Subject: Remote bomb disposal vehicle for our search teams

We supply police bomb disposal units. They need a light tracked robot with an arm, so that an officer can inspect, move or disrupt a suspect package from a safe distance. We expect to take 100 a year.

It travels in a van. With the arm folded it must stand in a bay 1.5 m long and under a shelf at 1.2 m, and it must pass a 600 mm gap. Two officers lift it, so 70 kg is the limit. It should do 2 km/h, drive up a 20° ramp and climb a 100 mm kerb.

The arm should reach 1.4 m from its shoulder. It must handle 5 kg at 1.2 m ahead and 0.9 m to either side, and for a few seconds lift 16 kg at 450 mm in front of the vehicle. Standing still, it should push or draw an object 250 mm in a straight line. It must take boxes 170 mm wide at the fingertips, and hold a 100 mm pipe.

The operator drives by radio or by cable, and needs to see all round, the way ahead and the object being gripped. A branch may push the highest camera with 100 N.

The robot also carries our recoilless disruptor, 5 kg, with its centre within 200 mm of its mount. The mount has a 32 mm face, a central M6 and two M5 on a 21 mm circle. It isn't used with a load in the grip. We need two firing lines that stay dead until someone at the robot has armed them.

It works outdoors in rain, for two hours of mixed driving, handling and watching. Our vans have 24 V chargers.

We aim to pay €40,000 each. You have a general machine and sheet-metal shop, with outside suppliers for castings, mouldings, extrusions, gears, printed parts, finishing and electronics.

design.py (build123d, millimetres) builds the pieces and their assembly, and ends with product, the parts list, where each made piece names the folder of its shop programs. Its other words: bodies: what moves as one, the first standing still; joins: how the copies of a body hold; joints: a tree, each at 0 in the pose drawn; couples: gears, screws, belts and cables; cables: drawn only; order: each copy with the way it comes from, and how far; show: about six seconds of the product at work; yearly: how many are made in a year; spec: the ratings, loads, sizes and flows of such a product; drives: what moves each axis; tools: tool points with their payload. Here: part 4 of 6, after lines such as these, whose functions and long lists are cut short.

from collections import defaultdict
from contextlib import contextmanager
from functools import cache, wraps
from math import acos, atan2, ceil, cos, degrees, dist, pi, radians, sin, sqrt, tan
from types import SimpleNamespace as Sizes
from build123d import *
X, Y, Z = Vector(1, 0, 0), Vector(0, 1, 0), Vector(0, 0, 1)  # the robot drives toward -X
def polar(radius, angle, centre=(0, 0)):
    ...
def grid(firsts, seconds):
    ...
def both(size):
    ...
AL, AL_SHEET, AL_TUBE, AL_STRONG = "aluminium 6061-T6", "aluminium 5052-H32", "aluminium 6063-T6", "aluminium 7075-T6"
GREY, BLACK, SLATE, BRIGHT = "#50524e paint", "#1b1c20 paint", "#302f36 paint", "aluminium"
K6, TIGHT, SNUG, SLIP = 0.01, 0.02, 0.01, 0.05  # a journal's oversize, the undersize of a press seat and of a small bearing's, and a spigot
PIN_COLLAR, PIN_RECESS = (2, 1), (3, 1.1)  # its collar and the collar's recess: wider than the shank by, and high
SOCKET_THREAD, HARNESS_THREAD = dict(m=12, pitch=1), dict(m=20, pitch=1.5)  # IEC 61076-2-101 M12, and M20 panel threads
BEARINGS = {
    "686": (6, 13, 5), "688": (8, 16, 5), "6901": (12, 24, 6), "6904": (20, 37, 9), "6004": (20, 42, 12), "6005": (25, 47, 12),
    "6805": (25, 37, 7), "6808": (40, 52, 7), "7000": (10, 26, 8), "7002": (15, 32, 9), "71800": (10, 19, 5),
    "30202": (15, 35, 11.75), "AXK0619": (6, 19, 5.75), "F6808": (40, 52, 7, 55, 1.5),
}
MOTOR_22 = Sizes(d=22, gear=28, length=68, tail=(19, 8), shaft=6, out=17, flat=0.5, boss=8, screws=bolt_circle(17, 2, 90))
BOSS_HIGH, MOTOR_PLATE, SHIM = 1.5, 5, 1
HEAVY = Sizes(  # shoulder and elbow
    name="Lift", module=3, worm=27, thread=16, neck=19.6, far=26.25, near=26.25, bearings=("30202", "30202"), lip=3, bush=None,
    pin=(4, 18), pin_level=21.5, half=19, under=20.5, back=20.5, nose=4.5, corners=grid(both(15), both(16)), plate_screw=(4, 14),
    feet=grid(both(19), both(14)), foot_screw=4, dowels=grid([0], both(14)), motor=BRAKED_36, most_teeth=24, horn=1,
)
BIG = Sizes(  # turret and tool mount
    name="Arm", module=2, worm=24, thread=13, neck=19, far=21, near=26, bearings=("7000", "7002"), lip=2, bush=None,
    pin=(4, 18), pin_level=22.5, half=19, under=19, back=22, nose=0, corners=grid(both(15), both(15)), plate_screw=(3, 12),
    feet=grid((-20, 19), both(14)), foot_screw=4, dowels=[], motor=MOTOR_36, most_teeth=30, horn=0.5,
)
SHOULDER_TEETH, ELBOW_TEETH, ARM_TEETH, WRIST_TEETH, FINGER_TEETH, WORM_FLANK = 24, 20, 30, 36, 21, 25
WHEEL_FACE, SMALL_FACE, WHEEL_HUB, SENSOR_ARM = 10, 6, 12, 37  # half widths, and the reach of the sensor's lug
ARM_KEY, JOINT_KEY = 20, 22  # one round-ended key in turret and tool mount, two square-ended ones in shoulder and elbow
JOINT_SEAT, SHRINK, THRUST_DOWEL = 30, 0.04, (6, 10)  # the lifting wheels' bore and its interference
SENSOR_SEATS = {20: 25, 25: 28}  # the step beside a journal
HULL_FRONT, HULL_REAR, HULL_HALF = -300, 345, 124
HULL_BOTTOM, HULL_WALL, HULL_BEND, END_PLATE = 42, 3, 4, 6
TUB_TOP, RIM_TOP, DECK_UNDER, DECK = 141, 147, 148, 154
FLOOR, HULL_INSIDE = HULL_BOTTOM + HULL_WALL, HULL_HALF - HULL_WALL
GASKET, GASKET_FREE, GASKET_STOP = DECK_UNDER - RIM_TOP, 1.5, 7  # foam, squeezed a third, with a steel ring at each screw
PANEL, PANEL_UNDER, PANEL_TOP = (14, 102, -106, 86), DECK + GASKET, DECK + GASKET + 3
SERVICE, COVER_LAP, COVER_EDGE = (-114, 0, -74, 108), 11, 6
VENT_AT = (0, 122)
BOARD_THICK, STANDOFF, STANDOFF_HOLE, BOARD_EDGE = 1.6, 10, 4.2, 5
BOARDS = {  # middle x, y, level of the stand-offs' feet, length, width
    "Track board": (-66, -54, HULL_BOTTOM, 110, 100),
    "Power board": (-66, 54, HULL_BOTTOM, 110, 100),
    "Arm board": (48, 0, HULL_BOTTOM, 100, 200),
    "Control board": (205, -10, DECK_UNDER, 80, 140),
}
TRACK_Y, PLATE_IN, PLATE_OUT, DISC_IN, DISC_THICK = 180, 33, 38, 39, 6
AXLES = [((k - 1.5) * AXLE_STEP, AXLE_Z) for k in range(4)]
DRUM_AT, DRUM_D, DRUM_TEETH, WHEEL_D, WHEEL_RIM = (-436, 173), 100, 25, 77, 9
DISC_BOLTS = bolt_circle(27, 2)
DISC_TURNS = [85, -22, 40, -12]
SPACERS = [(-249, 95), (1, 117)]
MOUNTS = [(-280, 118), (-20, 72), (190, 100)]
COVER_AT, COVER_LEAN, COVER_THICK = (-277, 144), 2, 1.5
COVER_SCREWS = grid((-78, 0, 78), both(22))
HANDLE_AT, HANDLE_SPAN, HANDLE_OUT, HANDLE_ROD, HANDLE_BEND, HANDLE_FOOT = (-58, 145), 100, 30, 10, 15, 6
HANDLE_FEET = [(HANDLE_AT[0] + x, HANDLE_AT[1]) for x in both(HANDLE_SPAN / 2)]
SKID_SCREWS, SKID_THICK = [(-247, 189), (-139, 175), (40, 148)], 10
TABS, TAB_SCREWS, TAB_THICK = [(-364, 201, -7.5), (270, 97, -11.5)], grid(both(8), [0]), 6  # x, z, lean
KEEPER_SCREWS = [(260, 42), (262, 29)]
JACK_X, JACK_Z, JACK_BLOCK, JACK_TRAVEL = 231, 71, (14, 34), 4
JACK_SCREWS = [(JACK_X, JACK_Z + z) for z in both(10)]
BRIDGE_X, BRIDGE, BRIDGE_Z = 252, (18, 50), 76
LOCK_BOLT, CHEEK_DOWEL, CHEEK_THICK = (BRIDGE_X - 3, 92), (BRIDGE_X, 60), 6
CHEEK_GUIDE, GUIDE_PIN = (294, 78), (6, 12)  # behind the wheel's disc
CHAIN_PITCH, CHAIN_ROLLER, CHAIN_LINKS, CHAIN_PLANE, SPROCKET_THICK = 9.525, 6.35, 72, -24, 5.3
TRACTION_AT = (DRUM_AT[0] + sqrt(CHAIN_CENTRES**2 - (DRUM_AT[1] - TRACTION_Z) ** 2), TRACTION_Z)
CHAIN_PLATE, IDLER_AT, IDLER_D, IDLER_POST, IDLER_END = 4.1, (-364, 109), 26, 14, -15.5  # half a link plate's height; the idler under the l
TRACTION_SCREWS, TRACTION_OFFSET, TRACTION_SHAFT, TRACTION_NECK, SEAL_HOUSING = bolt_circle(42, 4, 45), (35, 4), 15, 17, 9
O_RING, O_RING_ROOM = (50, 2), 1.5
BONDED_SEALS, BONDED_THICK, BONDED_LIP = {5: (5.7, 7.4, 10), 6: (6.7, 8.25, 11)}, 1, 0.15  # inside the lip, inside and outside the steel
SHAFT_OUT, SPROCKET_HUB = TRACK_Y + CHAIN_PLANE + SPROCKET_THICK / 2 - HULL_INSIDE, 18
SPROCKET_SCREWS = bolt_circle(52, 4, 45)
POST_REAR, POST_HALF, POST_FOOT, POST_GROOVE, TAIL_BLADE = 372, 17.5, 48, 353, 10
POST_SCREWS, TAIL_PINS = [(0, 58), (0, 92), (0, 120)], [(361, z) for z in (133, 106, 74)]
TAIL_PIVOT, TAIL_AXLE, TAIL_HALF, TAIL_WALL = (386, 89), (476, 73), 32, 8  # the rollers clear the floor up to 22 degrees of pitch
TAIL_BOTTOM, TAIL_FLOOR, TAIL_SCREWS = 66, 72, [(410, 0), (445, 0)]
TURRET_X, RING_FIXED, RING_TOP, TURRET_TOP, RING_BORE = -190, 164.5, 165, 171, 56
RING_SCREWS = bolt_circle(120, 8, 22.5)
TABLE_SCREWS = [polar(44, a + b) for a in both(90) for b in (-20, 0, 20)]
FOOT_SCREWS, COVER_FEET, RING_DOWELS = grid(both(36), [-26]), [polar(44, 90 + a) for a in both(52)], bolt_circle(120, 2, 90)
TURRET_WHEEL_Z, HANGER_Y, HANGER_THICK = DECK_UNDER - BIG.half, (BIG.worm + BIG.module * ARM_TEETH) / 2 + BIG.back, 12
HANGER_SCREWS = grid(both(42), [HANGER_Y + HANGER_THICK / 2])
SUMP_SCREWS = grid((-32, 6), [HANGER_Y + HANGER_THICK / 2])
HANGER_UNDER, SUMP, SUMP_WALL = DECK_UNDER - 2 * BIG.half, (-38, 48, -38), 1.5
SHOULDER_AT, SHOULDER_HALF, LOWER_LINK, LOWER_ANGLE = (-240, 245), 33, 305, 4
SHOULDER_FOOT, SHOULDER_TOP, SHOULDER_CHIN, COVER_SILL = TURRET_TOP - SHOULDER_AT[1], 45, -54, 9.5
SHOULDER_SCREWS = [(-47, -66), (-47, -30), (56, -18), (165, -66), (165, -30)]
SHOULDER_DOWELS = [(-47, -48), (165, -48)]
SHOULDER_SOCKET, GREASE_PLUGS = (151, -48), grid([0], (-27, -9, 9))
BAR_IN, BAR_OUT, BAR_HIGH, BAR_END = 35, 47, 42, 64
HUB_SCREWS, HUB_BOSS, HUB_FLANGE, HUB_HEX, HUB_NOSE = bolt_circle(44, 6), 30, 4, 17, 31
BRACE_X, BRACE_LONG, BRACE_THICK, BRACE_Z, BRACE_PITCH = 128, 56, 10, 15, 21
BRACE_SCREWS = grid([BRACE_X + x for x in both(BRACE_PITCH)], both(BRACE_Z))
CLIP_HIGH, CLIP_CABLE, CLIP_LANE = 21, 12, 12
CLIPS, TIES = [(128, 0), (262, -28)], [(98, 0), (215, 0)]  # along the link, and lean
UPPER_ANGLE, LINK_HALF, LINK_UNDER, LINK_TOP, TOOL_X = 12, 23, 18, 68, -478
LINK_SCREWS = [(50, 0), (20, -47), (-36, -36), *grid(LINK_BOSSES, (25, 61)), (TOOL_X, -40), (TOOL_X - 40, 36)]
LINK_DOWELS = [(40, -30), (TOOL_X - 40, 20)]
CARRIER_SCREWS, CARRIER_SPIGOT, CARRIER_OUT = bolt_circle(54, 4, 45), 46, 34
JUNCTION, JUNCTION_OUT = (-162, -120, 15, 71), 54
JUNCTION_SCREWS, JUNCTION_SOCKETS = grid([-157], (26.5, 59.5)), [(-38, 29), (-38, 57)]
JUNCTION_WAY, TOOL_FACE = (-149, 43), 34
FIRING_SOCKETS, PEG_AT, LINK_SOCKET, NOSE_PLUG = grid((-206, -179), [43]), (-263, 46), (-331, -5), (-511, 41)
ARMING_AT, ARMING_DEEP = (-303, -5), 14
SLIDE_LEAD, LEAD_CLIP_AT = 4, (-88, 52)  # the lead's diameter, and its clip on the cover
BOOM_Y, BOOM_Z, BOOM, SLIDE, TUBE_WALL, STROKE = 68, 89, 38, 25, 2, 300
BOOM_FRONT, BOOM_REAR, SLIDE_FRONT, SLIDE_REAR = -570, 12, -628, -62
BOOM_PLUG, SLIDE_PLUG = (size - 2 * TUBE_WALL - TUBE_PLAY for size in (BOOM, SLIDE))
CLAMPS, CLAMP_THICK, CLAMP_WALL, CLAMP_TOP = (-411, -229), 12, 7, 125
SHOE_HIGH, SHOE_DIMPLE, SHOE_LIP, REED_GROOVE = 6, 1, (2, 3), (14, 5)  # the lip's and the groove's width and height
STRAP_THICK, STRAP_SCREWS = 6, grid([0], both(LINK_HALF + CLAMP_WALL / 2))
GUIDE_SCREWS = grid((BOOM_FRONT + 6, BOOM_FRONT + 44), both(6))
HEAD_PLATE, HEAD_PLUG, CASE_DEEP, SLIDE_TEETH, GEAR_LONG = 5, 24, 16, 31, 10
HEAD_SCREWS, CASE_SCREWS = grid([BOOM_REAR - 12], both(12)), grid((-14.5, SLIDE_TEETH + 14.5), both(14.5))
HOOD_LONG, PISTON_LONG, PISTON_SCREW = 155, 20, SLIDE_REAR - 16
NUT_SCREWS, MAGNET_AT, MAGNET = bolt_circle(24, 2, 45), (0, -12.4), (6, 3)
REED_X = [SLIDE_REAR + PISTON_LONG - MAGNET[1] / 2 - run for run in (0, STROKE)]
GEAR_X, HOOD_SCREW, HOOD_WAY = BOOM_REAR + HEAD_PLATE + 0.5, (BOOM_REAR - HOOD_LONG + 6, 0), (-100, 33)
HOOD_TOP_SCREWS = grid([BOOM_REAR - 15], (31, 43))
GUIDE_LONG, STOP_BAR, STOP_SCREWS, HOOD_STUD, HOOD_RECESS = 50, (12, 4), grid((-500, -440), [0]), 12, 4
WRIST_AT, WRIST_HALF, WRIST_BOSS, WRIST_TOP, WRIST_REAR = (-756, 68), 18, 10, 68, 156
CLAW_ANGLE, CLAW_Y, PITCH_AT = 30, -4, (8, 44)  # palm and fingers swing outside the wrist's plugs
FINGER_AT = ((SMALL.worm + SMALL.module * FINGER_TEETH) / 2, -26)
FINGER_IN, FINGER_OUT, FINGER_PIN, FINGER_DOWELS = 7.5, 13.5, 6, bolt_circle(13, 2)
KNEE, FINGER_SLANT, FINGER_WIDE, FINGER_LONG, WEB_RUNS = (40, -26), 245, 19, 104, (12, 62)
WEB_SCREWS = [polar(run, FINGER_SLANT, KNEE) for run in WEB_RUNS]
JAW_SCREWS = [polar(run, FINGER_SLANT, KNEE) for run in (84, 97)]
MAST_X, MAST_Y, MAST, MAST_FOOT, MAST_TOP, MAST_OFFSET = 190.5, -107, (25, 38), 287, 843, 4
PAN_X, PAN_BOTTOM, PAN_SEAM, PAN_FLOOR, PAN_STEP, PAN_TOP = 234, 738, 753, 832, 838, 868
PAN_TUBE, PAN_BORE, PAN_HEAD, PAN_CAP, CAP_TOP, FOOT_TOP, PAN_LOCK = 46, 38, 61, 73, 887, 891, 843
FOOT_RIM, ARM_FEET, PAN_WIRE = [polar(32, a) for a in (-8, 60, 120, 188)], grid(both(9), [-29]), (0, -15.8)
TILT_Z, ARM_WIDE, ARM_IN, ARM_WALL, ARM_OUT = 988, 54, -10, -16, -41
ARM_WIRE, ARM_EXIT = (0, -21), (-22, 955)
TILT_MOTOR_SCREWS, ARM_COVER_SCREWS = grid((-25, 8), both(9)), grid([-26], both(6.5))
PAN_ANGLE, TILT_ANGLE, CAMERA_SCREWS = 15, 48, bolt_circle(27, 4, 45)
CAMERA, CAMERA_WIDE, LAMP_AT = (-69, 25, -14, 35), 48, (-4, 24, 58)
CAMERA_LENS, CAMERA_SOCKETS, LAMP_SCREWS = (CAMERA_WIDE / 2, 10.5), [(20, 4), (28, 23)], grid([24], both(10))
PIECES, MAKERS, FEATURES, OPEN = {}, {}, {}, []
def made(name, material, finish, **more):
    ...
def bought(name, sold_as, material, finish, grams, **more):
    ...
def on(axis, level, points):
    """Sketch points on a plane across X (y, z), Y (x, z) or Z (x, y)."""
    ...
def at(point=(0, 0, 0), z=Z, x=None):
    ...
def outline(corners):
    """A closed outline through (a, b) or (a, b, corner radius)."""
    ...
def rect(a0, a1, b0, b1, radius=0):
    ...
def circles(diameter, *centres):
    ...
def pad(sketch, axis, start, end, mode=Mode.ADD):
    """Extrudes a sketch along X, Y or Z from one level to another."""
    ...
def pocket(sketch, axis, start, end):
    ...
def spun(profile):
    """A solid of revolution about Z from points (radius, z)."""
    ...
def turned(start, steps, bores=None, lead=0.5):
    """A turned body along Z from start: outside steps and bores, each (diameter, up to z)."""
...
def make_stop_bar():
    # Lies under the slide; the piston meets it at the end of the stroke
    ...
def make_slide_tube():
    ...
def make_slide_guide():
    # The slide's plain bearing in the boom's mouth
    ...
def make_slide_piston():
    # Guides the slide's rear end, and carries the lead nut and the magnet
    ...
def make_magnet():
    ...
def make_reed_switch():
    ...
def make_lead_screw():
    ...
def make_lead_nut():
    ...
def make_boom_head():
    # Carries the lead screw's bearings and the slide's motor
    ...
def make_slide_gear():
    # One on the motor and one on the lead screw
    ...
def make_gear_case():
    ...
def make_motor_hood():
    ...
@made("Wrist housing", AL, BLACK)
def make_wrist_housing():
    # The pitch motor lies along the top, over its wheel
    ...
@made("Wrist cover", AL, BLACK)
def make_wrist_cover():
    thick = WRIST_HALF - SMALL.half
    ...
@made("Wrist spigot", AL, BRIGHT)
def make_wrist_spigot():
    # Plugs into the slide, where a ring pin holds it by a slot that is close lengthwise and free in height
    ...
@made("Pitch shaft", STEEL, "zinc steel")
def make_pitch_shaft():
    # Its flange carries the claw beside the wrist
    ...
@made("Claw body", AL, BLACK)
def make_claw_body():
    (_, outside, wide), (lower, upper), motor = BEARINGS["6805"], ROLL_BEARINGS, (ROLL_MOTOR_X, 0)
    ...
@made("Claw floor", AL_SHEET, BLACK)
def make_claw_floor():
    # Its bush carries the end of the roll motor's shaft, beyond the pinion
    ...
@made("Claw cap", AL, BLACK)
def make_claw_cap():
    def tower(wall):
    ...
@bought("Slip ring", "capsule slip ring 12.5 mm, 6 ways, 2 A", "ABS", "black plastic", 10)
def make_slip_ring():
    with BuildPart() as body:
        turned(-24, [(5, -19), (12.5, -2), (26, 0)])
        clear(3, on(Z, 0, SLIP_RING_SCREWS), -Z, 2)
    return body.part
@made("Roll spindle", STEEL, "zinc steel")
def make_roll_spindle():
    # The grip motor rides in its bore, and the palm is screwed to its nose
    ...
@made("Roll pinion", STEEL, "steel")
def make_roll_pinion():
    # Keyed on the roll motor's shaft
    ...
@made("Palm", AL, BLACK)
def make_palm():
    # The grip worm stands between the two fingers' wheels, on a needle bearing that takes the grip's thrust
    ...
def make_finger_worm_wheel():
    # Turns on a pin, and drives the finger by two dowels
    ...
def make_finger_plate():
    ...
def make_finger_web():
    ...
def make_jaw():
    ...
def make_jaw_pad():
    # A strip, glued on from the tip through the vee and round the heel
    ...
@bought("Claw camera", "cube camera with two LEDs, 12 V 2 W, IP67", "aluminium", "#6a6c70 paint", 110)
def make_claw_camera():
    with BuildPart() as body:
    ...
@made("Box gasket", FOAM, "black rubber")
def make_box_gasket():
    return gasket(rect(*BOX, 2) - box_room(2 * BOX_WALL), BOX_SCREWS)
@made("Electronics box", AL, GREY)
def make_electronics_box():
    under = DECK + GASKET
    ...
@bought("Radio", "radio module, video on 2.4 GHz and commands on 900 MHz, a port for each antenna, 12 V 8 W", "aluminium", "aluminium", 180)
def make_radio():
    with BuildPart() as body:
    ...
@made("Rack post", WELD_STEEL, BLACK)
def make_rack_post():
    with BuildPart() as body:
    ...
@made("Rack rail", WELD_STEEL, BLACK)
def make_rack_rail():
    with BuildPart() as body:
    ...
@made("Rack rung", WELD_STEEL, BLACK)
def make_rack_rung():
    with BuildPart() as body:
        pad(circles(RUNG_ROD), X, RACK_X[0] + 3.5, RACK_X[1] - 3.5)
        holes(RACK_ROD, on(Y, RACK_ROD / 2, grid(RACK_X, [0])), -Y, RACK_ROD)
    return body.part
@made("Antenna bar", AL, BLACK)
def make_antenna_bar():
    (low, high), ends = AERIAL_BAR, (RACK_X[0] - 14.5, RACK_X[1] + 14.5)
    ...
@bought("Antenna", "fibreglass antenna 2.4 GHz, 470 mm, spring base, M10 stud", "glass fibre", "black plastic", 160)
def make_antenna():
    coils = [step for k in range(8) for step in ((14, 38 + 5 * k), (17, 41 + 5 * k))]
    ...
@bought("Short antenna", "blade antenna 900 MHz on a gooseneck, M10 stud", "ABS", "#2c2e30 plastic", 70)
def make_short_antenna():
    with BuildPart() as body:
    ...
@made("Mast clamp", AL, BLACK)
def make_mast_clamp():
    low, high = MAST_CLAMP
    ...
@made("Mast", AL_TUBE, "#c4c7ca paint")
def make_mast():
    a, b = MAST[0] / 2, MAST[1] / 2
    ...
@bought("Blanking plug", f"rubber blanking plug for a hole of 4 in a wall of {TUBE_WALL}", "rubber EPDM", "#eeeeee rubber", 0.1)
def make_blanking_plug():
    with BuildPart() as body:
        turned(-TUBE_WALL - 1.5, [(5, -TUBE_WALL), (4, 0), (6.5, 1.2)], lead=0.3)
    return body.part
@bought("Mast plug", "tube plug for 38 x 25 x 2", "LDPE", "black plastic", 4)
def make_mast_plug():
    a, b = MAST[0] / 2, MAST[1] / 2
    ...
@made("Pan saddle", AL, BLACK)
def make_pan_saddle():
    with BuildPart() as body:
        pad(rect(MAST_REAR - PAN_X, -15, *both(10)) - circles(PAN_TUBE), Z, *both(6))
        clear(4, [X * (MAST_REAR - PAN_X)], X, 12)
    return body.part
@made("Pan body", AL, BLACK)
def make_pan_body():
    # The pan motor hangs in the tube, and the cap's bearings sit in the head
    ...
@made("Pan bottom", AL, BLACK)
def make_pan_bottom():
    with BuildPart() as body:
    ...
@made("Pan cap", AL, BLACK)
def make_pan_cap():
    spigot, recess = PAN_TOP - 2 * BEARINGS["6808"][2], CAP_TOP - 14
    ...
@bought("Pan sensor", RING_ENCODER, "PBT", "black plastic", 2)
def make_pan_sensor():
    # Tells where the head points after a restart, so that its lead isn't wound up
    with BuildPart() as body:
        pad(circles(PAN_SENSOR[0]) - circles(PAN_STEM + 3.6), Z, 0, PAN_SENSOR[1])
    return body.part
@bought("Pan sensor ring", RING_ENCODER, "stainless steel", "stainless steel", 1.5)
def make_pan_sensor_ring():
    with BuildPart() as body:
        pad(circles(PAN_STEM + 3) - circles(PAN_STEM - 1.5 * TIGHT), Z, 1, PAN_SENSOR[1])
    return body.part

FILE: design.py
@made("Tilt foot", AL, BLACK)
def make_tilt_foot():
    thick = FOOT_TOP - CAP_TOP
    with BuildPart() as body:
        pad(circles(PAN_CAP), Z, CAP_TOP, FOOT_TOP)
        clear(4, on(Z, CAP_TOP, FOOT_RIM), Z, thick)
        sunk(4, on(Z, CAP_TOP, ARM_FEET), Z, thick)
        holes(6, on(Z, CAP_TOP, [ARM_WIRE]), Z, thick)
    return body.part


def tilt_outline():
    half, top = ARM_WIDE / 2, TILT_Z + ARM_WIDE / 2
    return outline([(-half, FOOT_TOP, 15), (half, FOOT_TOP, 15), (half, top, half - 1), (-half, top, half - 1)])


@made("Tilt arm", AL, BLACK)
def make_tilt_arm():
    room = ARM_WIDE / 2 - 5
    with BuildPart() as body:
        pad(tilt_outline(), Y, ARM_OUT, ARM_IN)
        pocket(outline([(-room, FOOT_TOP + 12, 8.5), (room, FOOT_TOP + 12, 8.5), (room, TILT_Z + room, 18), (-room, TILT_Z + room, 18)]), Y, ARM_OUT, ARM_WALL)
        seats(BEARINGS["686"][1] - SNUG, [(0, ARM_IN, TILT_Z)], -Y, BEARINGS["686"][2], blind=True)
        holes(11, [(0, ARM_WALL, TILT_Z)], Y, 1)
        sunk(3, on(Y, ARM_IN, moved(TILT_MOTOR_SCREWS, (0, TILT_Z), 90)), -Y, ARM_IN - ARM_WALL)
        holes(6, on(X, ARM_WIDE / 2, [ARM_EXIT]), -X, 5)
        holes(6, on(Z, FOOT_TOP, [ARM_WIRE]), Z, 12)
        tapped(4, on(Z, FOOT_TOP, ARM_FEET), Z, 7)
    return body.part


@made("Tilt cover", AL_SHEET, "#2a2b2f paint")
def make_tilt_cover():
    with BuildPart() as body:
        pad(tilt_outline(), Y, ARM_OUT - 3, ARM_OUT)
        clear(3, on(Y, ARM_OUT, moved(ARM_COVER_SCREWS, (0, TILT_Z), 90)), -Y, 3)
    return body.part


TILT_DRIVE = "worm gear motor 24 V 3 W, 5 rpm, 2 N m, 46 x 32, shaft 6 mm, encoder, potentiometer on the output"


@bought("Tilt motor", TILT_DRIVE, "zinc alloy", "zinc alloy", 150)
def make_tilt_motor():
    with BuildPart() as body:
        pad(rect(-31.5, 14.5, *both(16), 3), Z, -25, 0)
        pad(circles(24.4, (0, -12.5)), X, -62.5, -31.5)
        pocket(circles(6.1), Z, -12, 0)
        tapped(3, on(Z, 0, TILT_MOTOR_SCREWS), -Z, 5)
        tapped(3, on(Z, -25, ARM_COVER_SCREWS), Z, 6)
    return body.part


@bought("Tilt motor shaft", TILT_DRIVE, "steel", "steel", 6)
def make_tilt_motor_shaft():
    with BuildPart() as body:
        turned(-12, [(6, 14)])
        pocket(rect(2.5, 4, *both(4)), Z, 6.5, 14)
    return body.part


@made("Tilt hub", AL, BLACK)
def make_tilt_hub():
    with BuildPart() as body:
        turned(ARM_IN + 0.5, [(15, -3), (36, 0)])
        seats(6, [Z * (ARM_IN + 0.5)], Z, -ARM_IN - 0.5)
        tapped(3, [(7.5, 0, -6)], -X, 5.5, blind=False)
        clear(3, on(Z, 0, CAMERA_SCREWS), -Z, 3)
    return body.part


@bought("Zoom camera", "zoom camera in a sealed housing, 12 V 4 W, IP66", "aluminium", "#2a2b2f paint", 330)
def make_zoom_camera():
    front, rear, low, high = CAMERA
    with BuildPart() as body:
        pad(rect(0, CAMERA_WIDE, low, high, 2), X, front, rear)
        pad(circles(38), Y, 0, 7)
        pocket(rect(2, CAMERA_WIDE - 2, low + 2, high - 2, 2) - circles(36, CAMERA_LENS), X, front, front + 10)
        pocket(circles(30, CAMERA_LENS), X, front, front + 6)
        tapped(3, on(Y, 0, CAMERA_SCREWS), Y, 5.2)
        tapped(3, on(Z, high, moved(LAMP_SCREWS, LAMP_AT)), -Z, 6)
        tapped(points=on(X, rear, CAMERA_SOCKETS), way=-X, depth=4, **SOCKET_THREAD)
    return body.part


@bought("Lamp", "LED spot lamp 12 V 5 W, IP67, with foot", "aluminium", "#b4c2d6 paint", 80)
def make_lamp():
    foot = CAMERA[3] - LAMP_AT[2]
    with BuildPart() as body:
        add(at(z=X) * spun([(0, -16), (16, -16), (16, -19), (19, -19), (19, 17), (17, 19), (5, 19), (5, 29), (0, 29)]))
        pad(rect(-8, 29, *both(14), 3), Z, foot, foot + 3)
        pad(rect(*both(8), *both(5)), Z, foot, -15)
        clear(3, on(Z, foot, LAMP_SCREWS), Z, 3)
    return body.part


# ---------------------------------------------------------------- Places of the links

TURRET = Pos(TURRET_X, 0, 0)
SHOULDER = Pos(SHOULDER_AT[0], 0, SHOULDER_AT[1])
LOWER = SHOULDER * Rot(0, -LOWER_ANGLE, 0)
UPPER = LOWER * Pos(LOWER_LINK, 0, 0) * Rot(0, LOWER_ANGLE + UPPER_ANGLE, 0)
TUBE = UPPER * Pos(0, BOOM_Y, BOOM_Z)
WRIST = UPPER * Pos(WRIST_AT[0], BOOM_Y, WRIST_AT[1])
CLAW = WRIST * Rot(0, CLAW_ANGLE - UPPER_ANGLE, 0) * Pos(-PITCH_AT[0], CLAW_Y - BOOM_Y, -PITCH_AT[1])
PAN_BASE = Pos(PAN_X, MAST_Y, 0)
PAN = PAN_BASE * Rot(0, 0, PAN_ANGLE)
TILT = PAN * Pos(0, 0, TILT_Z) * Rot(0, -TILT_ANGLE, 0)
HERE = Location()
SIDES = {-1: "left", 1: "right"}

# ---------------------------------------------------------------- The bench: copies, in their order of assembly

PLACES, BODIES = defaultdict(list), defaultdict(list)
JOINS, ORDER, JOINTS, COUPLES, DRIVES, TAILS = [], [], [], [], [], {}
BENCH = Sizes(body="hull", frame=HERE, steps=ORDER)


@contextmanager
def link(body, frame):
    """What is put inside belongs to that body, and is placed in that frame."""
    before = BENCH.body, BENCH.frame
    BENCH.body, BENCH.frame = body, frame
    yield
    BENCH.body, BENCH.frame = before


def point(local, frame=None):
    return [round(v, 4) for v in ((frame or BENCH.frame) * Pos(Vector(local))).position]


def direction(local, frame=None):
    frame = frame or BENCH.frame
    return [round(v, 6) for v in (frame * Pos(Vector(local))).position - frame.position]


def way_in(way, travel, **more):
    """way: the side that a copy comes from, a list of moves from its place outward, or a word."""
    if isinstance(way, str):
        return {"in_place": way}
    if isinstance(way, list):
        return {"path": [direction(move) for move in way], **more}
    return {} if way is None else {"from": direction(way), "travel": travel, **more}


@contextmanager
def group(name, way, travel=150, **more):
    """What is put inside is built aside, and goes in as one."""
    outer, coming = BENCH.steps, way_in(way, travel, **more)
    BENCH.steps = []
    yield
    outer += [{"group": name, "steps": BENCH.steps}, {"put": ["@" + name], **coming}]
    BENCH.steps = outer


def copy(maker, place, body=None):
    PLACES[maker.piece].append(BENCH.frame * place)
    name = f"{maker.piece}-{len(PLACES[maker.piece])}"
    BODIES[body or BENCH.body].append(name)
    return name


def join(kind, first, *others):
    JOINS.extend([first, other, kind] for other in others)


def put(maker, places=HERE, way=None, travel=80, body=None, **more):
    """One step. Gives the name of the copy, or the names of the copies."""
    names = [copy(maker, place, body) for place in (places if isinstance(places, list) else [places])]
    BENCH.steps.append({"put": names, **way_in(way, travel, **more)})
    return names if isinstance(places, list) else names[0]


def put_unit(makers, place, moving, way=None, travel=80):
    """A bought unit: its fixed part on this body, its moving part on the other."""
    names = [copy(makers[0], place), copy(makers[1], place, moving)]
    BENCH.steps.append({"put": names, **way_in(way, travel)})
    return names


def fasten(standard, m, length, points, way, body=None, approach=None, grade=None):
    """Screws whose heads bear at the points, and whose shanks run along way. approach: further moves outward."""
    coming = [-way * (length + 2), *approach] if approach else -way
    return put(screw(standard, m, length, grade), [at(p, -way) for p in points], coming, length + 2, body)


def fasten_sealed(standard, m, length, points, way, approach=None):
    """Screws through the hull, each on a bonded seal."""
    for p in points:
        put_unit(bonded_seal(m), at(p, -way), BENCH.body, [-way * 3, *approach] if approach else -way, 10)
    fasten(standard, m, length, [p - way * BONDED_THICK for p in points], way, approach=approach)


def put_gasket(maker, level, screws):
    put(maker, Pos(0, 0, level + GASKET / 2), Z, 120)
    put(make_gasket_stop, [Pos(p) for p in on(Z, level, screws)], Z, 20)


def put_inserts(holder, m, points, out):
    join("press", holder, *put(insert(m), [at(p, out) for p in points], out, 10))  # melted in


def put_locating_pins(holder, d, length, proud, tips, out):
    """A round dowel and a diamond pin, which stand so far proud. The pin is pressed in until its collar is seated."""
    first, second = tips
    seated = at(second - out * (PIN_RECESS[1] - PIN_COLLAR[1]), -out, first - second)
    join("press", holder, put(dowel(d, length), at(first, -out), out, 20), put(diamond_pin(d, length, proud), seated, out, 20))


def joint(name, at_point, axis, travel=None, kind="hinge", parent=None):
    """A joint that moves the body of the same name."""
    entry = {"name": name, "type": kind, "on": parent or BENCH.body, "moves": name, "at": point(at_point), "axis": direction(axis)}
    JOINTS.append(entry | ({"range": list(travel)} if travel else {}))


def couple(follows, driver, between, **how):
    COUPLES.append({"follows": follows, "drive": driver, "between": list(between), **how})


def drive(name, by, rated, peak, speed, **more):
    DRIVES.append({"joint": name, "by": list(by), "rated": rated, "peak": peak, "speed": speed, **more})


def connect(name, at_point, out, maker=make_orange_plug, toward=None, socket=make_socket):
    """A panel socket with its plug. The plug's tail is where the cable of that name begins."""
    large = maker in (make_harness_plug, make_harness_elbow)
    put(make_harness_socket if large else socket, at(at_point, out), out, 40 if large else 6)
    mouth = at(at_point, out, toward) * Pos(0, 0, HARNESS_HIGH if large else SOCKET_HIGH)
    put(maker, mouth, out, 8)
    tails = {make_harness_plug: Z * BOOT_TAIL, make_wrist_plug: Z * STRAIGHT_TAIL, make_box_plug: Z * STRAIGHT_TAIL, make_harness_elbow: HARNESS_TAIL}
    frame = BENCH.frame * mouth
    TAILS[name] = BENCH.body, point(tails.get(maker, PLUG_TAIL), frame), direction(Z if toward is None else X, frame)

def put_worm(size, name, place):
    """Shim, bearing and worm go on a motor's shaft. The worm's axis is Z of place, its motor above."""
    code, out = size.bearings[1], -place.z_axis.direction
    _, outside, wide = BEARINGS[code]
    bore = round(0.8 * outside)
    shim = ring_part(f"Shim ring {outside}", f"shim ring {bore} x {outside} x {SHIM}", bore, outside - 0.1, SHIM, "steel", "steel")
    put(shim, place * Pos(0, 0, size.near + wide), out, 40)
    with group(f"{name} worm", out, 40):
        screw_gear = put(MAKERS[f"{size.name} worm"], place, body=f"{name} worm")
        outer, inner = put_unit(bearing(code), place * Pos(0, 0, size.near), f"{name} worm", -out, 20)
    pin = put(dowel(*size.pin, hardened=True), place * at((-size.pin[1] / 2, 0, size.pin_level), X), place.x_axis.direction, 25, f"{name} worm")
    join("press", screw_gear, inner, pin)
    return screw_gear, outer


def put_far_bearing(size, name, holder, place):
    """What carries a worm's free end goes down its bore first. The worm's axis is Z of place, its motor above."""
    up = place.z_axis.direction
    if size.bush:
        join("press", holder, put(bush(*size.bush), place * Pos(0, 0, frame_ends(size)[0]), -up, 20))
    outer, inner = put_unit(bearing(size.bearings[0]), place * at(Z * -size.far, -Z), f"{name} worm", up, 90)
    if not size.bush:
        join("press", holder, outer)
    return inner


def put_cartridge(size, name, motor, place, count, way, lean=0):
    """A worm cartridge for a wheel of count teeth, whose first tooth leans from the worm by that angle."""
    end, spin = frame_ends(size)[1], Rot(-count * lean, 0, 0)
    with group(f"{name} cartridge", way, 80), link(BENCH.body, BENCH.frame * place):
        frame = put(MAKERS[f"{size.name} worm frame"])
        far_inner = put_far_bearing(size, name, frame, at(z=X))
        with group(f"{name} motor", X, 90):
            put(MAKERS[f"{size.name} motor plate"], Pos(X * end))
            face = at(X * (end + MOTOR_PLATE), -X, -Z)
            unit = [copy(motor[0], face), copy(motor[1], spin * face, f"{name} worm")]
            BENCH.steps.append({"put": unit, **way_in(X, 40)})
            fasten(SUNK, 3, 10, on(X, end, moved(size.motor.screws, (0, 0), 90)), X)
            screw_gear, near_outer = put_worm(size, name, spin * at(z=X, x=-Z))
        fasten(CAP, *size.plate_screw, on(X, end + MOTOR_PLATE, size.corners), -X)
        join("press", frame, near_outer)
        if not size.bush:
            join("press", screw_gear, far_inner)
        joint(f"{name} worm", (0, 0, 0), X)
        TAILS[f"{name} motor"] = BENCH.body, point(X * (end + MOTOR_PLATE + size.motor.length)), direction(X)
    return screw_gear, unit


def put_worm_pair(size, name, motor, maker, count, its_key, keyed, body, lean=0):
    """The key goes in its shaft; wheel and cartridge are meshed aside, and go on together."""
    put(its_key, keyed, [keyed.x_axis.direction * 4.5, Y * 70], body=body)
    with group(f"{name} pair", Y, 80):
        wheel = put(maker, keyed, body=body)
        screw_gear, unit = put_cartridge(size, name, motor, at(keyed.position + Z * centres(size, count), Z, X), count, Z, lean)
    return screw_gear, wheel, unit


def put_lifting_pair(name, makers, count, keyed, out, along, lean):
    """Shaft, wheel and cartridge are meshed aside, and go in together. The cartridge lies toward out, its motor toward along."""
    with group(f"{name} pair", Y, 120):
        shaft = put(makers[0], keyed, body="shoulder")
        for turn in (0, 180):
            place = keyed * Rot(0, 0, turn)
            put(key(JOINT_SEAT, JOINT_KEY, "B"), place, place.x_axis.direction, 10, "shoulder")
        wheel = put(makers[1], keyed, Y, 70, "shoulder")
        screw_gear, unit = put_cartridge(HEAVY, name, SHOULDER_MOTOR, at(out * centres(HEAVY, count), out, along), count, out, lean)
    frame, wall = f"Lift worm frame-{len(PLACES['Lift worm frame'])}", centres(HEAVY, count) + HEAVY.back + LINK_HALF - BIG.half
    join("press", shaft, wheel)
    join("press", frame, *put(make_thrust_dowel, [at(Vector(p) + out * wall, out) for p in HEAVY.dowels], out, 20))
    return shaft, screw_gear, wheel, unit


def put_sensor(makers, place, body, shaft):
    """The sensor goes on along Z of place, with its lug along X."""
    _, rotor = put_unit(makers, place, body, place.z_axis.direction, 60)
    join("press", shaft, rotor)


def put_board(name, floor):
    x, y, level, *_ = BOARDS[name]
    feet = moved(board_holes(name), (x, y))
    join("press", floor, *put(make_board_standoff, [Pos(p) for p in on(Z, level, feet)], -Z, 20))  # clinched
    put(MAKERS[name], Pos(x, y, level + STANDOFF), Z, 120)
    fasten(BUTTON, 3, 5, on(Z, level + STANDOFF + BOARD_THICK, feet), -Z)


def build_hull():
    """The tub is TIG welded and painted; then drives and boards go in."""
    tub = put(make_hull_tub)
    ends = put(make_bow_plate, Pos(HULL_FRONT, 0, 0), -X), put(make_stern_plate, Pos(HULL_REAR, 0, 0), X)
    rim = put(make_hull_rim, HERE, Z)
    join("weld", tub, *ends, rim)
    join("weld", rim, *ends)
    put(make_vent, at(on(X, HULL_FRONT, [VENT_AT])[0], -X), -X, 15)
    drives = {}
    for side, word in SIDES.items():
        out, moving = Y * side, f"{word} motor"
        wall = on(Y, side * HULL_INSIDE, [TRACTION_AT])[0]
        shaft = at(wall, out, on(Y, 0, [polar(1, SPROCKET_TURN)])[0])
        unit = [copy(make_traction_motor, at(wall, out, X * side)), copy(make_traction_motor_shaft, shaft, moving)]
        BENCH.steps.append({"put": unit, **way_in([out * -40, X * 26, out * -16, Z * 150], 0)})
        with group(f"{word} seal", out, 50):
            housing = put(make_seal_housing, at(wall + out * HULL_WALL, out, X))
            join("press", housing, put(lip_seal(TRACTION_NECK, 28, 7), at(wall + out * HULL_WALL, out), -out, 20))
            put(make_o_ring, at(wall + out * (HULL_WALL + O_RING_ROOM / 2), out), -out, 20)
        fasten_sealed(BUTTON, 5, 20, on(Y, side * (HULL_HALF + SEAL_HOUSING), moved(TRACTION_SCREWS, TRACTION_AT)), -out)
        with link(moving, shaft):
            put(key(TRACTION_SHAFT, 14), Pos(0, 0, SHAFT_OUT - SPROCKET_HUB / 2), X, 10)
            sprocket = put(make_motor_sprocket, Pos(0, 0, SHAFT_OUT), Z, 30)
            put(make_end_washer, Pos(0, 0, SHAFT_OUT), Z, 10)
            fasten(BUTTON, 6, 12, [Z * (SHAFT_OUT + 2)], -Z)
        joint(moving, wall, -Y)
        drives[side] = unit, sprocket
    for name in ("Track board", "Power board", "Arm board"):
        put_board(name, tub)
    return drives


def build_tail():
    post = put(make_tail_post, HERE, X)
    fasten_sealed(BUTTON, 6, 14, on(X, HULL_REAR - END_PLATE, POST_SCREWS), X)
    with group("tail", X):
        put(make_tail_arm)
        put(make_tail_blade, HERE, Z)
        fasten(SUNK, 5, 16, on(Z, TAIL_BOTTOM, TAIL_SCREWS), Z)
        put(make_tail_buffer, [at(on(Y, 0, [TAIL_PIVOT])[0], Y * side) for side in SIDES], Z, 40)
        fasten(CAP, 6, 75, on(Y, -TAIL_HALF, [TAIL_PIVOT]), Y)
        put(make_lock_nut, at(on(Y, TAIL_HALF, [TAIL_PIVOT])[0], Y), Y, 12)
        for side, word in SIDES.items():
            axle = on(Y, side * TAIL_HALF, [TAIL_AXLE])[0]
            put(make_tail_roller, at(axle, Y * side), Y * side, 20, f"{word} roller")
            put(make_shoulder_screw, at(axle, Y * side), Y * side, 30)
            joint(f"{word} roller", axle + Y * side * 4, Y)
    for p in on(Y, -POST_HALF, TAIL_PINS[::-1]):
        join("snap", put(ring_pin(2 * POST_HALF), at(p, -Y, -Z), -Y, 50), post)  # by its spring ball


def build_track(side, motor, sprocket):
    """One track unit is built on its inner plate, and bolted on from inside the hull."""
    word, out = SIDES[side], Y * side
    wheels = [f"{word} track", *(f"{word} wheel {k + 1}" for k in range(4))]
    axles, turns = [DRUM_AT, *AXLES], [DRUM_TURN, *DISC_TURNS]

    def across(level, points):
        return on(Y, side * (TRACK_Y + level), points)

    def between(start, end):
        return Pos(0, min(side * (TRACK_Y + start), side * (TRACK_Y + end)), 0)

    def facing(level, centre, sense=1, turn=0):
        return at(across(level, [centre])[0], out * sense, on(Y, 0, [polar(1, turn)])[0])

    def press_bearings(k, spool_copy, shoulder=BEARING_IN):
        for sense in both(1):
            _, inner = put_unit(bearing("F6808"), facing(sense * shoulder, axles[k], sense), wheels[k], out * sense, 20)
            join("press", spool_copy, inner)
        spools[k] = spool_copy

    def dress(maker, sense):
        put(maker, between(sense * PLATE_IN, sense * PLATE_OUT))
        put(make_skid_strip, between(sense * PLATE_IN, sense * (PLATE_IN - SKID_THICK)), out * -sense)
        fasten(BUTTON, 4, 14, across(sense * PLATE_OUT, SKID_SCREWS), out * -sense)

    def close(sense):
        face, way = sense * PLATE_OUT, out * -sense
        fasten(HEX, 6, 16, across(face, SPACERS), way)
        fasten(BUTTON, 4, 14, across(face, JACK_SCREWS), way)
        fasten(HEX, 6, 20, across(face, [LOCK_BOLT]), way)

    spools, middle = [None] * len(wheels), between(0, 0)
    flat = middle * Plane.XZ.location
    with group(f"{word} track unit", out, 120):
        dress(make_inner_plate, -1)
        put(make_track_standoff, [facing(-PLATE_OUT, p, -1) for p in MOUNTS], -out)
        fasten(BUTTON, 6, 12, across(-PLATE_IN, MOUNTS), -out)
        put(make_frame_spacer, [facing(0, p) for p in SPACERS], out)
        with group(f"{word} jack", out):
            put(make_jack_block, middle)
            fasten(HEX, 8, 25, across(0, [(BRIDGE_X - BRIDGE[0] / 2 - 25, JACK_Z)]), X)
        with group(f"{word} tensioner", out):
            bridge = put(make_tension_bridge, middle)
            with group(wheels[4], X, 80):
                press_bearings(4, put(make_rear_wheel, facing(0, axles[4], 1, turns[4]), body=wheels[4]), BEARING_IN - CHEEK_THICK)
            for sense in both(1):
                join("press", bridge, put(dowel(5, 16), facing(sense * PLATE_IN, CHEEK_DOWEL, -sense), out * sense, 20))
                with group(f"{word} cheek {sense + 2}", out * sense, 40):
                    cheek = put(make_tension_cheek, between(sense * PLATE_IN, sense * (PLATE_IN - CHEEK_THICK)))
                    join("press", cheek, put(dowel(*GUIDE_PIN), facing(sense * PLATE_OUT, CHEEK_GUIDE, -sense), out * sense, 20))
        close(-1)
        with group(f"{word} idler", out):
            put(make_idler_post, facing(0, IDLER_AT))
            put(make_idler_roller, facing(0, IDLER_AT), -out, 30, f"{word} idler")
        put(make_end_washer, facing(-PLATE_OUT, IDLER_AT, -1), -out, 10)
        fasten(HEX, 6, 20, across(-PLATE_OUT - 2, [IDLER_AT]), out)
        with group(f"{word} drum", out):
            with link(wheels[0], facing(0, DRUM_AT, 1, DRUM_TURN)):
                drum = put(make_drive_drum)
                chain_wheel = put(make_chain_wheel, Pos(0, 0, CHAIN_PLANE), -Z, 30)
                fasten(CAP, 4, 12, on(Z, CHAIN_PLANE - SPROCKET_THICK / 2, SPROCKET_SCREWS), Z)
            press_bearings(0, drum)
        for k in (1, 2, 3):
            with group(wheels[k], out, 80):
                press_bearings(k, put(make_road_wheel, facing(0, axles[k], 1, turns[k]), body=wheels[k]))
        with group(f"{word} belt", out, 100):
            cord = put(make_belt_cord, flat)
            belt = put(make_track_belt, flat, "poured")  # pressed and vulcanised over the cord
        join("overmould", belt, cord)
        with group(f"{word} outer plate", out):
            dress(make_outer_plate, 1)
            put(make_handle_foot, [facing(PLATE_OUT, p) for p in HANDLE_FEET], out, 10)
            put(make_handle, facing(PLATE_OUT + HANDLE_FOOT, HANDLE_AT), out)
            fasten(BUTTON, 5, 20, across(PLATE_IN, HANDLE_FEET), out)
            put(make_belt_keeper, between(PLATE_OUT, PLATE_OUT + 3), out)
            fasten(BUTTON, 4, 8, across(PLATE_OUT + 3, KEEPER_SCREWS), -out)
        close(1)
        for sense in both(1):
            for *place, lean in TABS:
                put(make_guide_tab, facing(sense * PLATE_OUT, place, sense, lean + 180 * (side == sense)), out * sense)
                fasten(SUNK, 4, 10, across(sense * (PLATE_OUT + TAB_THICK), moved(TAB_SCREWS, place, lean)), out * -sense)
            for k, wheel in enumerate(wheels):
                with link(wheel, facing(sense * DISC_IN, axles[k], sense, turns[k])):
                    put(make_wheel_disc if k else make_drum_disc, HERE, Z, 20)
                    hub = 4 * ((k, sense) == (1, 1))
                    if hub:
                        put(make_tyre_hub, Pos(0, 0, DISC_THICK), Z, 20)
                    fasten(HEX, 6, 16 + hub, on(Z, DISC_THICK + hub, DISC_BOLTS), -Z)
    fasten_sealed(BUTTON, 6, 12, on(Y, side * HULL_INSIDE, MOUNTS), out, approach=[X * 10 - out * 16, Z * 200])
    chain = put(make_chain, Pos(out * CHAIN_PLANE) * flat, "opened")  # closed by its connecting link, through the cover's window
    put(make_chain_cover, facing(PLATE_OUT, COVER_AT, 1, COVER_LEAN), out)
    fasten(BUTTON, 3, 6, across(PLATE_OUT + COVER_THICK, moved(COVER_SCREWS, COVER_AT, COVER_LEAN)), -out)
    for wheel, axle, spool_copy in zip(wheels, axles, spools):
        joint(wheel, across(0, [axle])[0], -Y)
        if spool_copy != drum:
            couple(wheel, wheels[0], (spool_copy, drum), belt=belt)
    joint(f"{word} idler", across(CHAIN_PLANE, [IDLER_AT])[0], -Y)
    couple(f"{word} motor", wheels[0], (sprocket, chain_wheel), belt=chain)
    drive(wheels[0], motor, 12, 25, 708, brake=True)


def build_turret():
    deck = put(make_deck)
    put_gasket(make_service_gasket, DECK, cover_screws(SERVICE))
    put(make_service_cover, HERE, Z)
    fasten(BUTTON, 4, 10, on(Z, PANEL_TOP, cover_screws(SERVICE)), -Z)
    with link("hull", TURRET):
        join("press", deck, put(lip_seal(25, 35, 5), Pos(0, 0, DECK_UNDER + 1), Z, 20))
        put_locating_pins(deck, 5, 16, RING_FIXED - DECK, on(Z, RING_FIXED, RING_DOWELS), Z)
        _, rotor = put_unit(angle_sensor(SENSOR_SEATS[20]), Pos(0, 0, TURRET_WHEEL_Z), "turret", -Z)
        through_deck = fasten(SUNK, 3, 12, [(SENSOR_ARM, 0, DECK)], -Z)
        put_unit((make_slewing_ring_outer, make_slewing_ring_inner), HERE, "turret", Z)
        fasten(CAP, 5, 16, on(Z, RING_FIXED, RING_SCREWS), -Z)
        with group("shoulder", Z), link("turret", SHOULDER):
            build_shoulder()
            with link("turret", TURRET):
                keyed = at(z=Z, x=Y)
                spindle = put(make_turret_spindle, keyed, -Z)
                fasten(SUNK, 6, 20, on(Z, RING_TOP, FOOT_SCREWS), Z)
        fasten(BUTTON, 6, 16, on(Z, TURRET_TOP, TABLE_SCREWS), -Z, "turret")
        put(screw(BUTTON, 6, 25), [Pos(p) for p in on(Z, TURRET_TOP + COVER_SILL, COVER_FEET)], [Z * 26, Y * 40], body="turret")
        join("press", spindle, rotor)
        wheel_at = at(Z * TURRET_WHEEL_Z, -Z, Y)
        put(key(20, ARM_KEY), wheel_at, Y, 10, "turret")
        wheel = put(make_arm_worm_wheel, wheel_at, -Z, 40, "turret")
        put(make_end_washer, wheel_at * Pos(0, 0, WHEEL_HUB), -Z, 10, "turret")
        fasten(BUTTON, 6, 12, [Z * (TURRET_WHEEL_Z - WHEEL_HUB - 2)], Z, "turret")
        with group("turret drive", [Y * 15, Z * -80]):
            put(make_turret_hanger)
            screw_gear, motor = put_cartridge(BIG, "turret", TURRET_MOTOR, at((0, centres(BIG, ARM_TEETH), TURRET_WHEEL_Z), Y, X), ARM_TEETH, -Y)
            fasten(SUNK, 4, 20, on(Y, HANGER_Y + HANGER_THICK, moved(BIG.feet, (0, TURRET_WHEEL_Z))), -Y)
        through_deck = through_deck + fasten(SUNK, 5, 16, on(Z, DECK, HANGER_SCREWS), -Z)
        put(make_turret_sump, HERE, -Z)
        fasten(BUTTON, 3, 8, on(Z, HANGER_UNDER - SUMP_WALL, SUMP_SCREWS), Z)
        join("glue", deck, *through_deck)  # their heads are bedded in removable sealant
        joint("turret", Z * (RING_TOP - 5), Z, (-150, 150))
    couple("turret worm", "turret", (screw_gear, wheel), ratio=ARM_TEETH)
    drive("turret", motor, 40, 65, 15)


def build_shoulder():
    housing = put(make_shoulder_housing)
    near = put_unit(bearing("6005"), at(Y * -BIG.half, -Y), "shoulder", Y)
    keyed = Rot(0, -LOWER_ANGLE, 0) * at(z=Y, x=-Z)
    shaft, screw_gear, wheel, motor = put_lifting_pair("shoulder", (make_shoulder_shaft, make_shoulder_worm_wheel), SHOULDER_TEETH, keyed, -Z, X, LOWER_ANGLE)
    fasten(SUNK, 4, 12, on(Z, SHOULDER_FOOT, HEAVY.feet), Z)
    put_sensor(angle_sensor(SENSOR_SEATS[25]), at(z=Y, x=X), "shoulder", shaft)
    put_locating_pins(housing, 4, 10, 4, on(Y, BIG.half + 4, SHOULDER_DOWELS), Y)
    with group("shoulder cover", Y):
        cover = put(make_shoulder_cover)
        far = put_unit(bearing("6005"), at(Y * BIG.half, Y), "shoulder", -Y, 20)
    fasten(SUNK, 4, 20, on(Y, SHOULDER_HALF, SHOULDER_SCREWS), -Y)
    fasten(SUNK, 3, 20, on(Y, SHOULDER_HALF, [(SENSOR_ARM, 0)]), -Y)
    join("glue", housing, *fasten(GRUB, 4, 4, on(Z, SHOULDER_TOP, GREASE_PLUGS), -Z))  # grease plugs in removable thread sealant
    for holder, (outer, inner) in ((housing, near), (cover, far)):
        join("press", holder, outer)
        join("press", shaft, inner)
    joint("shoulder", (0, 0, 0), -Y, (0, 210))
    couple("shoulder worm", "shoulder", (screw_gear, wheel), ratio=-SHOULDER_TEETH)
    drive("shoulder", motor, 180, 230, 6.2, brake=True)


def build_upper_link():
    housing, tool = put(make_upper_link), Pos(TOOL_X, 0, 0)

    def fit_carrier(name, side, x, moving):
        with group(f"{name} carrier", Y * side, 60):
            carrier = put(make_elbow_carrier, at(X * x, Y * side, X))
            outer, inner = put_unit(bearing("6004"), at((x, side * BIG.half, 0), Y * side), moving, Y * -side, 20)
        fasten(SUNK, 4, 16, on(Y, side * CARRIER_OUT, moved(CARRIER_SCREWS, (x, 0))), Y * -side)
        join("press", carrier, outer)
        return inner

    near = fit_carrier("left", -1, 0, "shoulder")
    nose = put_unit(bearing("6904"), tool * at(Y * -WHEEL_HUB, -Y), "tool", Y, 60)
    put(make_sight_peg, at(on(Y, -LINK_HALF, [PEG_AT])[0], -Y), -Y)
    fasten(BUTTON, 6, 12, on(Y, -BIG.half, [PEG_AT]), -Y)
    lean = LOWER_ANGLE + UPPER_ANGLE
    keyed, tool_keyed = Rot(0, -lean, 0) * at(z=Y, x=Z), tool * at(z=Y, x=Z)
    elbow_shaft, elbow_worm, elbow_wheel, elbow_motor = put_lifting_pair("elbow", (make_elbow_shaft, make_elbow_worm_wheel), ELBOW_TEETH, keyed, Z, -X, lean)
    tool_shaft = put(make_tool_shaft, tool_keyed, -Y, 80, "tool")
    tool_worm, tool_wheel, tool_motor = put_worm_pair(BIG, "tool", TURRET_MOTOR, make_arm_worm_wheel, ARM_TEETH, key(20, ARM_KEY), tool_keyed, "tool")
    fasten(SUNK, 4, 12, on(Z, LINK_TOP, HEAVY.feet), -Z, grade="10.9")
    fasten(SUNK, 4, 12, on(Z, LINK_TOP, TOOL_FEET), -Z)
    plugs = fasten(GRUB, 4, 4, on(Z, LINK_TOP, LINK_GREASE), -Z) + fasten(GRUB, 4, 4, on(Y, -LINK_HALF, [NOSE_PLUG]), Y)
    join("glue", housing, *plugs)  # grease plugs in removable thread sealant
    put_sensor(angle_sensor(SENSOR_SEATS[20]), at(z=Y, x=-X), "shoulder", elbow_shaft)
    put_sensor(angle_sensor(20), tool * at(z=Y, x=X), "tool", tool_shaft)
    join("press", housing, nose[0])
    put_locating_pins(housing, 4, 10, LINK_HALF - BIG.half, on(Y, LINK_HALF, LINK_DOWELS), Y)
    put(make_upper_link_cover, HERE, Y)
    fasten(SUNK, 4, 12, on(Y, LINK_HALF, LINK_SCREWS), -Y)
    fasten(SUNK, 3, 10, on(Y, LINK_HALF, LINK_SENSORS), -Y)
    put(make_lead_clip, at(on(Y, LINK_HALF, [LEAD_CLIP_AT])[0], Y, X), Y, 20)
    fasten(BUTTON, 4, 6, on(Y, LINK_HALF + 2, [LEAD_CLIP_AT]), -Y)
    join("press", elbow_shaft, near, fit_carrier("right", 1, 0, "shoulder"))
    join("press", tool_shaft, nose[1], fit_carrier("tool", 1, TOOL_X, "tool"))
    with link("tool", UPPER * tool_keyed):
        put(make_end_washer, Pos(0, 0, HUB_NOSE), Z, 10)
        fasten(BUTTON, 6, 12, [Z * (HUB_NOSE + 2)], -Z)
        fasten(CAP, 6, 8, [Z * -TOOL_FACE], Z)
    join("snap", put(grommet(14, LINK_HALF - BIG.half), at(on(Y, -LINK_HALF, [JUNCTION_WAY])[0], Y), -Y, 20), housing)
    put(make_junction_box, HERE, -Y)
    fasten(SUNK, 4, 35, on(Y, -JUNCTION_OUT, JUNCTION_SCREWS), Y)
    for name, p in zip(("first firing line", "second firing line"), on(Y, -LINK_HALF, FIRING_SOCKETS)):
        connect(name, p, -Y, make_dust_cap, socket=make_firing_socket)
    for name, p in zip(("arm power", "arm signals"), on(X, JUNCTION[1], JUNCTION_SOCKETS)):
        connect(name, p, X, make_harness_plug)
    joint("elbow", (0, 0, 0), Y, (-8, 262), parent="shoulder")
    joint("tool", (TOOL_X, 0, 0), Y, (-90, 90))
    couple("elbow worm", "elbow", (elbow_worm, elbow_wheel), ratio=-ELBOW_TEETH)
    couple("tool worm", "tool", (tool_worm, tool_wheel), ratio=-ARM_TEETH)
    drive("elbow", elbow_motor, 140, 190, 7.5, brake=True)
    drive("tool", tool_motor, 40, 65, 15)


def build_lower_link():
    """The near bar goes on the shoulder, takes the upper link, and the far bar closes the pair."""
    for side in SIDES:
        out = Y * side
        with group(f"{SIDES[side]} bar", [out * 22, Z * 150]):
            put(make_link_bar, Rot(90 - 90 * side, 0, 0))
            for x, keyed, shaft in ((0, -Z, "Shoulder shaft-1"), (LOWER_LINK, Z, "Elbow shaft-1")):
                join("press", shaft, put(make_link_hub, at(X * x, out, keyed), out, 30))
                fasten(BUTTON, 5, 16, on(Y, side * (BAR_OUT + HUB_FLANGE), moved(HUB_SCREWS, (x, 0), 90)), -out)
        if side < 0:
            put(make_link_brace, [Pos(BRACE_X, 0, z) for z in both(BRACE_Z)], Y, 80)
            with group("upper link", [Y * 24, Z * 200]), link("elbow", UPPER):
                build_upper_link()
        ends = on(Y, side * (BAR_OUT + HUB_FLANGE), grid((0, LOWER_LINK), [0]))
        put(make_end_washer, [at(p, out) for p in ends], out, 10)
        fasten(BUTTON, 6, 12, [p + out * 2 for p in ends], -out)
        fasten(SUNK, 4, 20, on(Y, side * BAR_OUT, BRACE_SCREWS), -out)
    for x, lean in CLIPS:
        put(make_harness_clip, Pos(x, -BAR_OUT, 0) * Rot(0, -lean, 0) * Rot(180, 0, 0), -Y, 30)
        fasten(BUTTON, 4, 30, [(x, -BAR_OUT - CLIP_HIGH, 0)], Y)
    for name in put(make_cable_tie, [Pos(x, 0, 0) for x, _ in TIES], "tied"):
        join("tie", name, "Link bar-1")


def mount_boom():
    """The shoes go into the empty clamps; then the finished boom slides in from behind."""
    with link("elbow", UPPER):
        put(make_boom_clamp, [Pos(x, 0, 0) for x in CLAMPS], Z)
        put(make_clamp_strap, [Pos(x, 0, 0) for x in CLAMPS], -Y)
        fasten(SUNK, 4, 16, on(Z, LINK_UNDER - STRAP_THICK, [p for x in CLAMPS for p in moved(STRAP_SCREWS, (x, 0))]), Z)
        connect("link", on(Z, LINK_TOP, [LINK_SOCKET])[0], Z, toward=-X)
        put_unit((make_arming_switch, make_arming_keys), Pos(*ARMING_AT, LINK_TOP), "elbow", Z, 40)
    put(make_clamp_shoe, [Pos(x, 0, BOOM / 2) for x in CLAMPS], [Z * -8, X * 30])
    with group("boom", X, 420):
        build_boom()
    put(make_star_knob, [Pos(x, 0, BOOM / 2 + SHOE_HIGH - SHOE_DIMPLE) for x in CLAMPS], Z, 20)

def build_boom():
    half, rear, nut_x = BOOM / 2, BOOM_REAR + HEAD_PLATE, SLIDE_REAR + PISTON_LONG
    tube = put(make_boom_tube)
    join("weld", tube, put(make_hood_stud, at(on(Y, half, [HOOD_SCREW])[0], Y), Y, 20))
    put(make_stop_bar, HERE, -X, 230)
    fasten(SUNK, 3, 6, on(Z, -half, STOP_SCREWS), Z)
    with group("slide", X, 680), link("slide", TUBE):
        piston = put(make_slide_piston)
        for side in SIDES:
            put_inserts(piston, 4, [(PISTON_SCREW, side * SLIDE_PLUG / 2, 0)], Y * side)
        put(make_slide_tube, HERE, -X, 40)
        for side in SIDES:
            fasten(BUTTON, 4, 6, [(PISTON_SCREW, side * SLIDE / 2, 0)], Y * -side)
        put(make_magnet, at(on(X, nut_x, [MAGNET_AT])[0], -X), X, 10)
        nut = put(make_lead_nut, at(X * nut_x, X, Y), X, 30)
        fasten(CAP, 3, 16, on(X, nut_x + 5, NUT_SCREWS), -X)
    with group("slide guide", -X, 130):
        guide = put(make_slide_guide)
        for side in SIDES:
            put_inserts(guide, 3, on(Y, side * BOOM_PLUG / 2, GUIDE_SCREWS), Y * side)
    for side in SIDES:
        fasten(SUNK, 3, 6, on(Y, side * half, GUIDE_SCREWS), Y * -side)
    with group("slide drive", X, 420):
        head = put(make_boom_head)
        front = put_unit(bearing("688"), at(X * (BOOM_REAR - HEAD_PLUG), X), "lead screw", -X, 20)
        flat_up = Rot(8 * 360 / SLIDE_TEETH, 0, 0)
        spindle = put(make_lead_screw, flat_up * at(z=X, x=Y), -X, 60, "lead screw")  # a tube backs the inner ring through the empty rear seat
        back = put_unit(bearing("688"), at(X * GEAR_X, -X), "lead screw", X, 20)
        motor = put_unit(SLIDE_MOTOR, at((BOOM_REAR, SLIDE_TEETH, 0), X, Y), "slide motor", -X, 30)
        fasten(SUNK, 3, 10, on(X, rear, moved(MOTOR_22.screws, (SLIDE_TEETH, 0))), -X)
        gears = []
        for place, body in ((flat_up, "lead screw"), (Pos(0, SLIDE_TEETH, 0), "slide motor")):
            with link(body, TUBE * place):
                gears.append(put(make_slide_gear, at(X * GEAR_X, X, Y), X, 20))
                fasten(GRUB, 3, 4, [(GEAR_X + GEAR_LONG / 4, 6.5, 0)], -Y)
                joint(body, X * BOOM_REAR, X, parent="elbow")
        put(make_gear_washer, at(X * (GEAR_X + GEAR_LONG), X), X, 10, "lead screw")
        fasten(BUTTON, 3, 6, [X * (GEAR_X + GEAR_LONG + 0.8)], -X, "lead screw")
    for side in SIDES:
        fasten(BUTTON, 4, 8, on(Z, side * half, HEAD_SCREWS), Z * -side)
    put(make_motor_hood, HERE, Y)
    fasten(CAP, 3, 20, on(Y, SLIDE_TEETH + half - HOOD_RECESS, [HOOD_SCREW]), -Y)
    fasten(BUTTON, 3, 5, on(Z, half, HOOD_TOP_SCREWS), -Z)
    put(make_gear_case, HERE, X)
    fasten(CAP, 3, 20, on(X, rear + CASE_DEEP, CASE_SCREWS[:2]), -X)
    fasten(CAP, 3, 30, on(X, rear + CASE_DEEP, CASE_SCREWS[2:]), -X)
    join("glue", tube, *put(make_reed_switch, [at((x, 0, -half), -Z, X) for x in REED_X], -Z, 15))
    join("press", head, front[0], back[0])
    join("press", spindle, front[1], back[1])
    joint("slide", X * BOOM_FRONT, -X, (0, STROKE), "slide")
    couple("lead screw", "slide", (spindle, nut), ratio=360 / 3, unit=True)
    couple("slide motor", "lead screw", gears[::-1], ratio=-1)
    drive("slide", motor, 300, 450, 20)


def build_finger(side, name, palm):
    """Two plates, pinned to their worm wheel, hold a web and a jaw between them."""
    pivot = Pos(side * FINGER_AT[0], 0, FINGER_AT[1])
    with group(name, X * side, 120):
        wheel = put(make_finger_worm_wheel, pivot * at(z=Y, x=-X), body=name)
        with link(name, CLAW * pivot * Rot(0, 0, 90 - 90 * side)):
            pins = put(dowel(3, 26, hardened=True), [at(p, Y) for p in on(Y, -13, FINGER_DOWELS)], Y, 30)
            plates = [put(make_finger_plate, Pos(0, -FINGER_OUT, 0), -Y, 20)]
            put(make_finger_web, Pos(KNEE[0], 0, KNEE[1]) * Rot(0, -FINGER_SLANT, 0), Y, 30)
            jaw = put(make_jaw, HERE, Y, 30)
            plates.append(put(make_finger_plate, Pos(0, FINGER_IN, 0), Y, 20))
            for sense in both(1):
                fasten(BUTTON, 4, 12, on(Y, sense * FINGER_OUT, WEB_SCREWS + JAW_SCREWS), Y * -sense)
            join("glue", put(make_jaw_pad, HERE, -X, 10), jaw)
    for pin in pins:
        join("press", pin, wheel, *plates)
    join("press", palm, put(dowel(FINGER_PIN, 40, hardened=True), pivot * at(Y * -20, Y), -Y, 50))
    joint(name, pivot.position, Y * -side, (0, 32) if side > 0 else None)
    return wheel
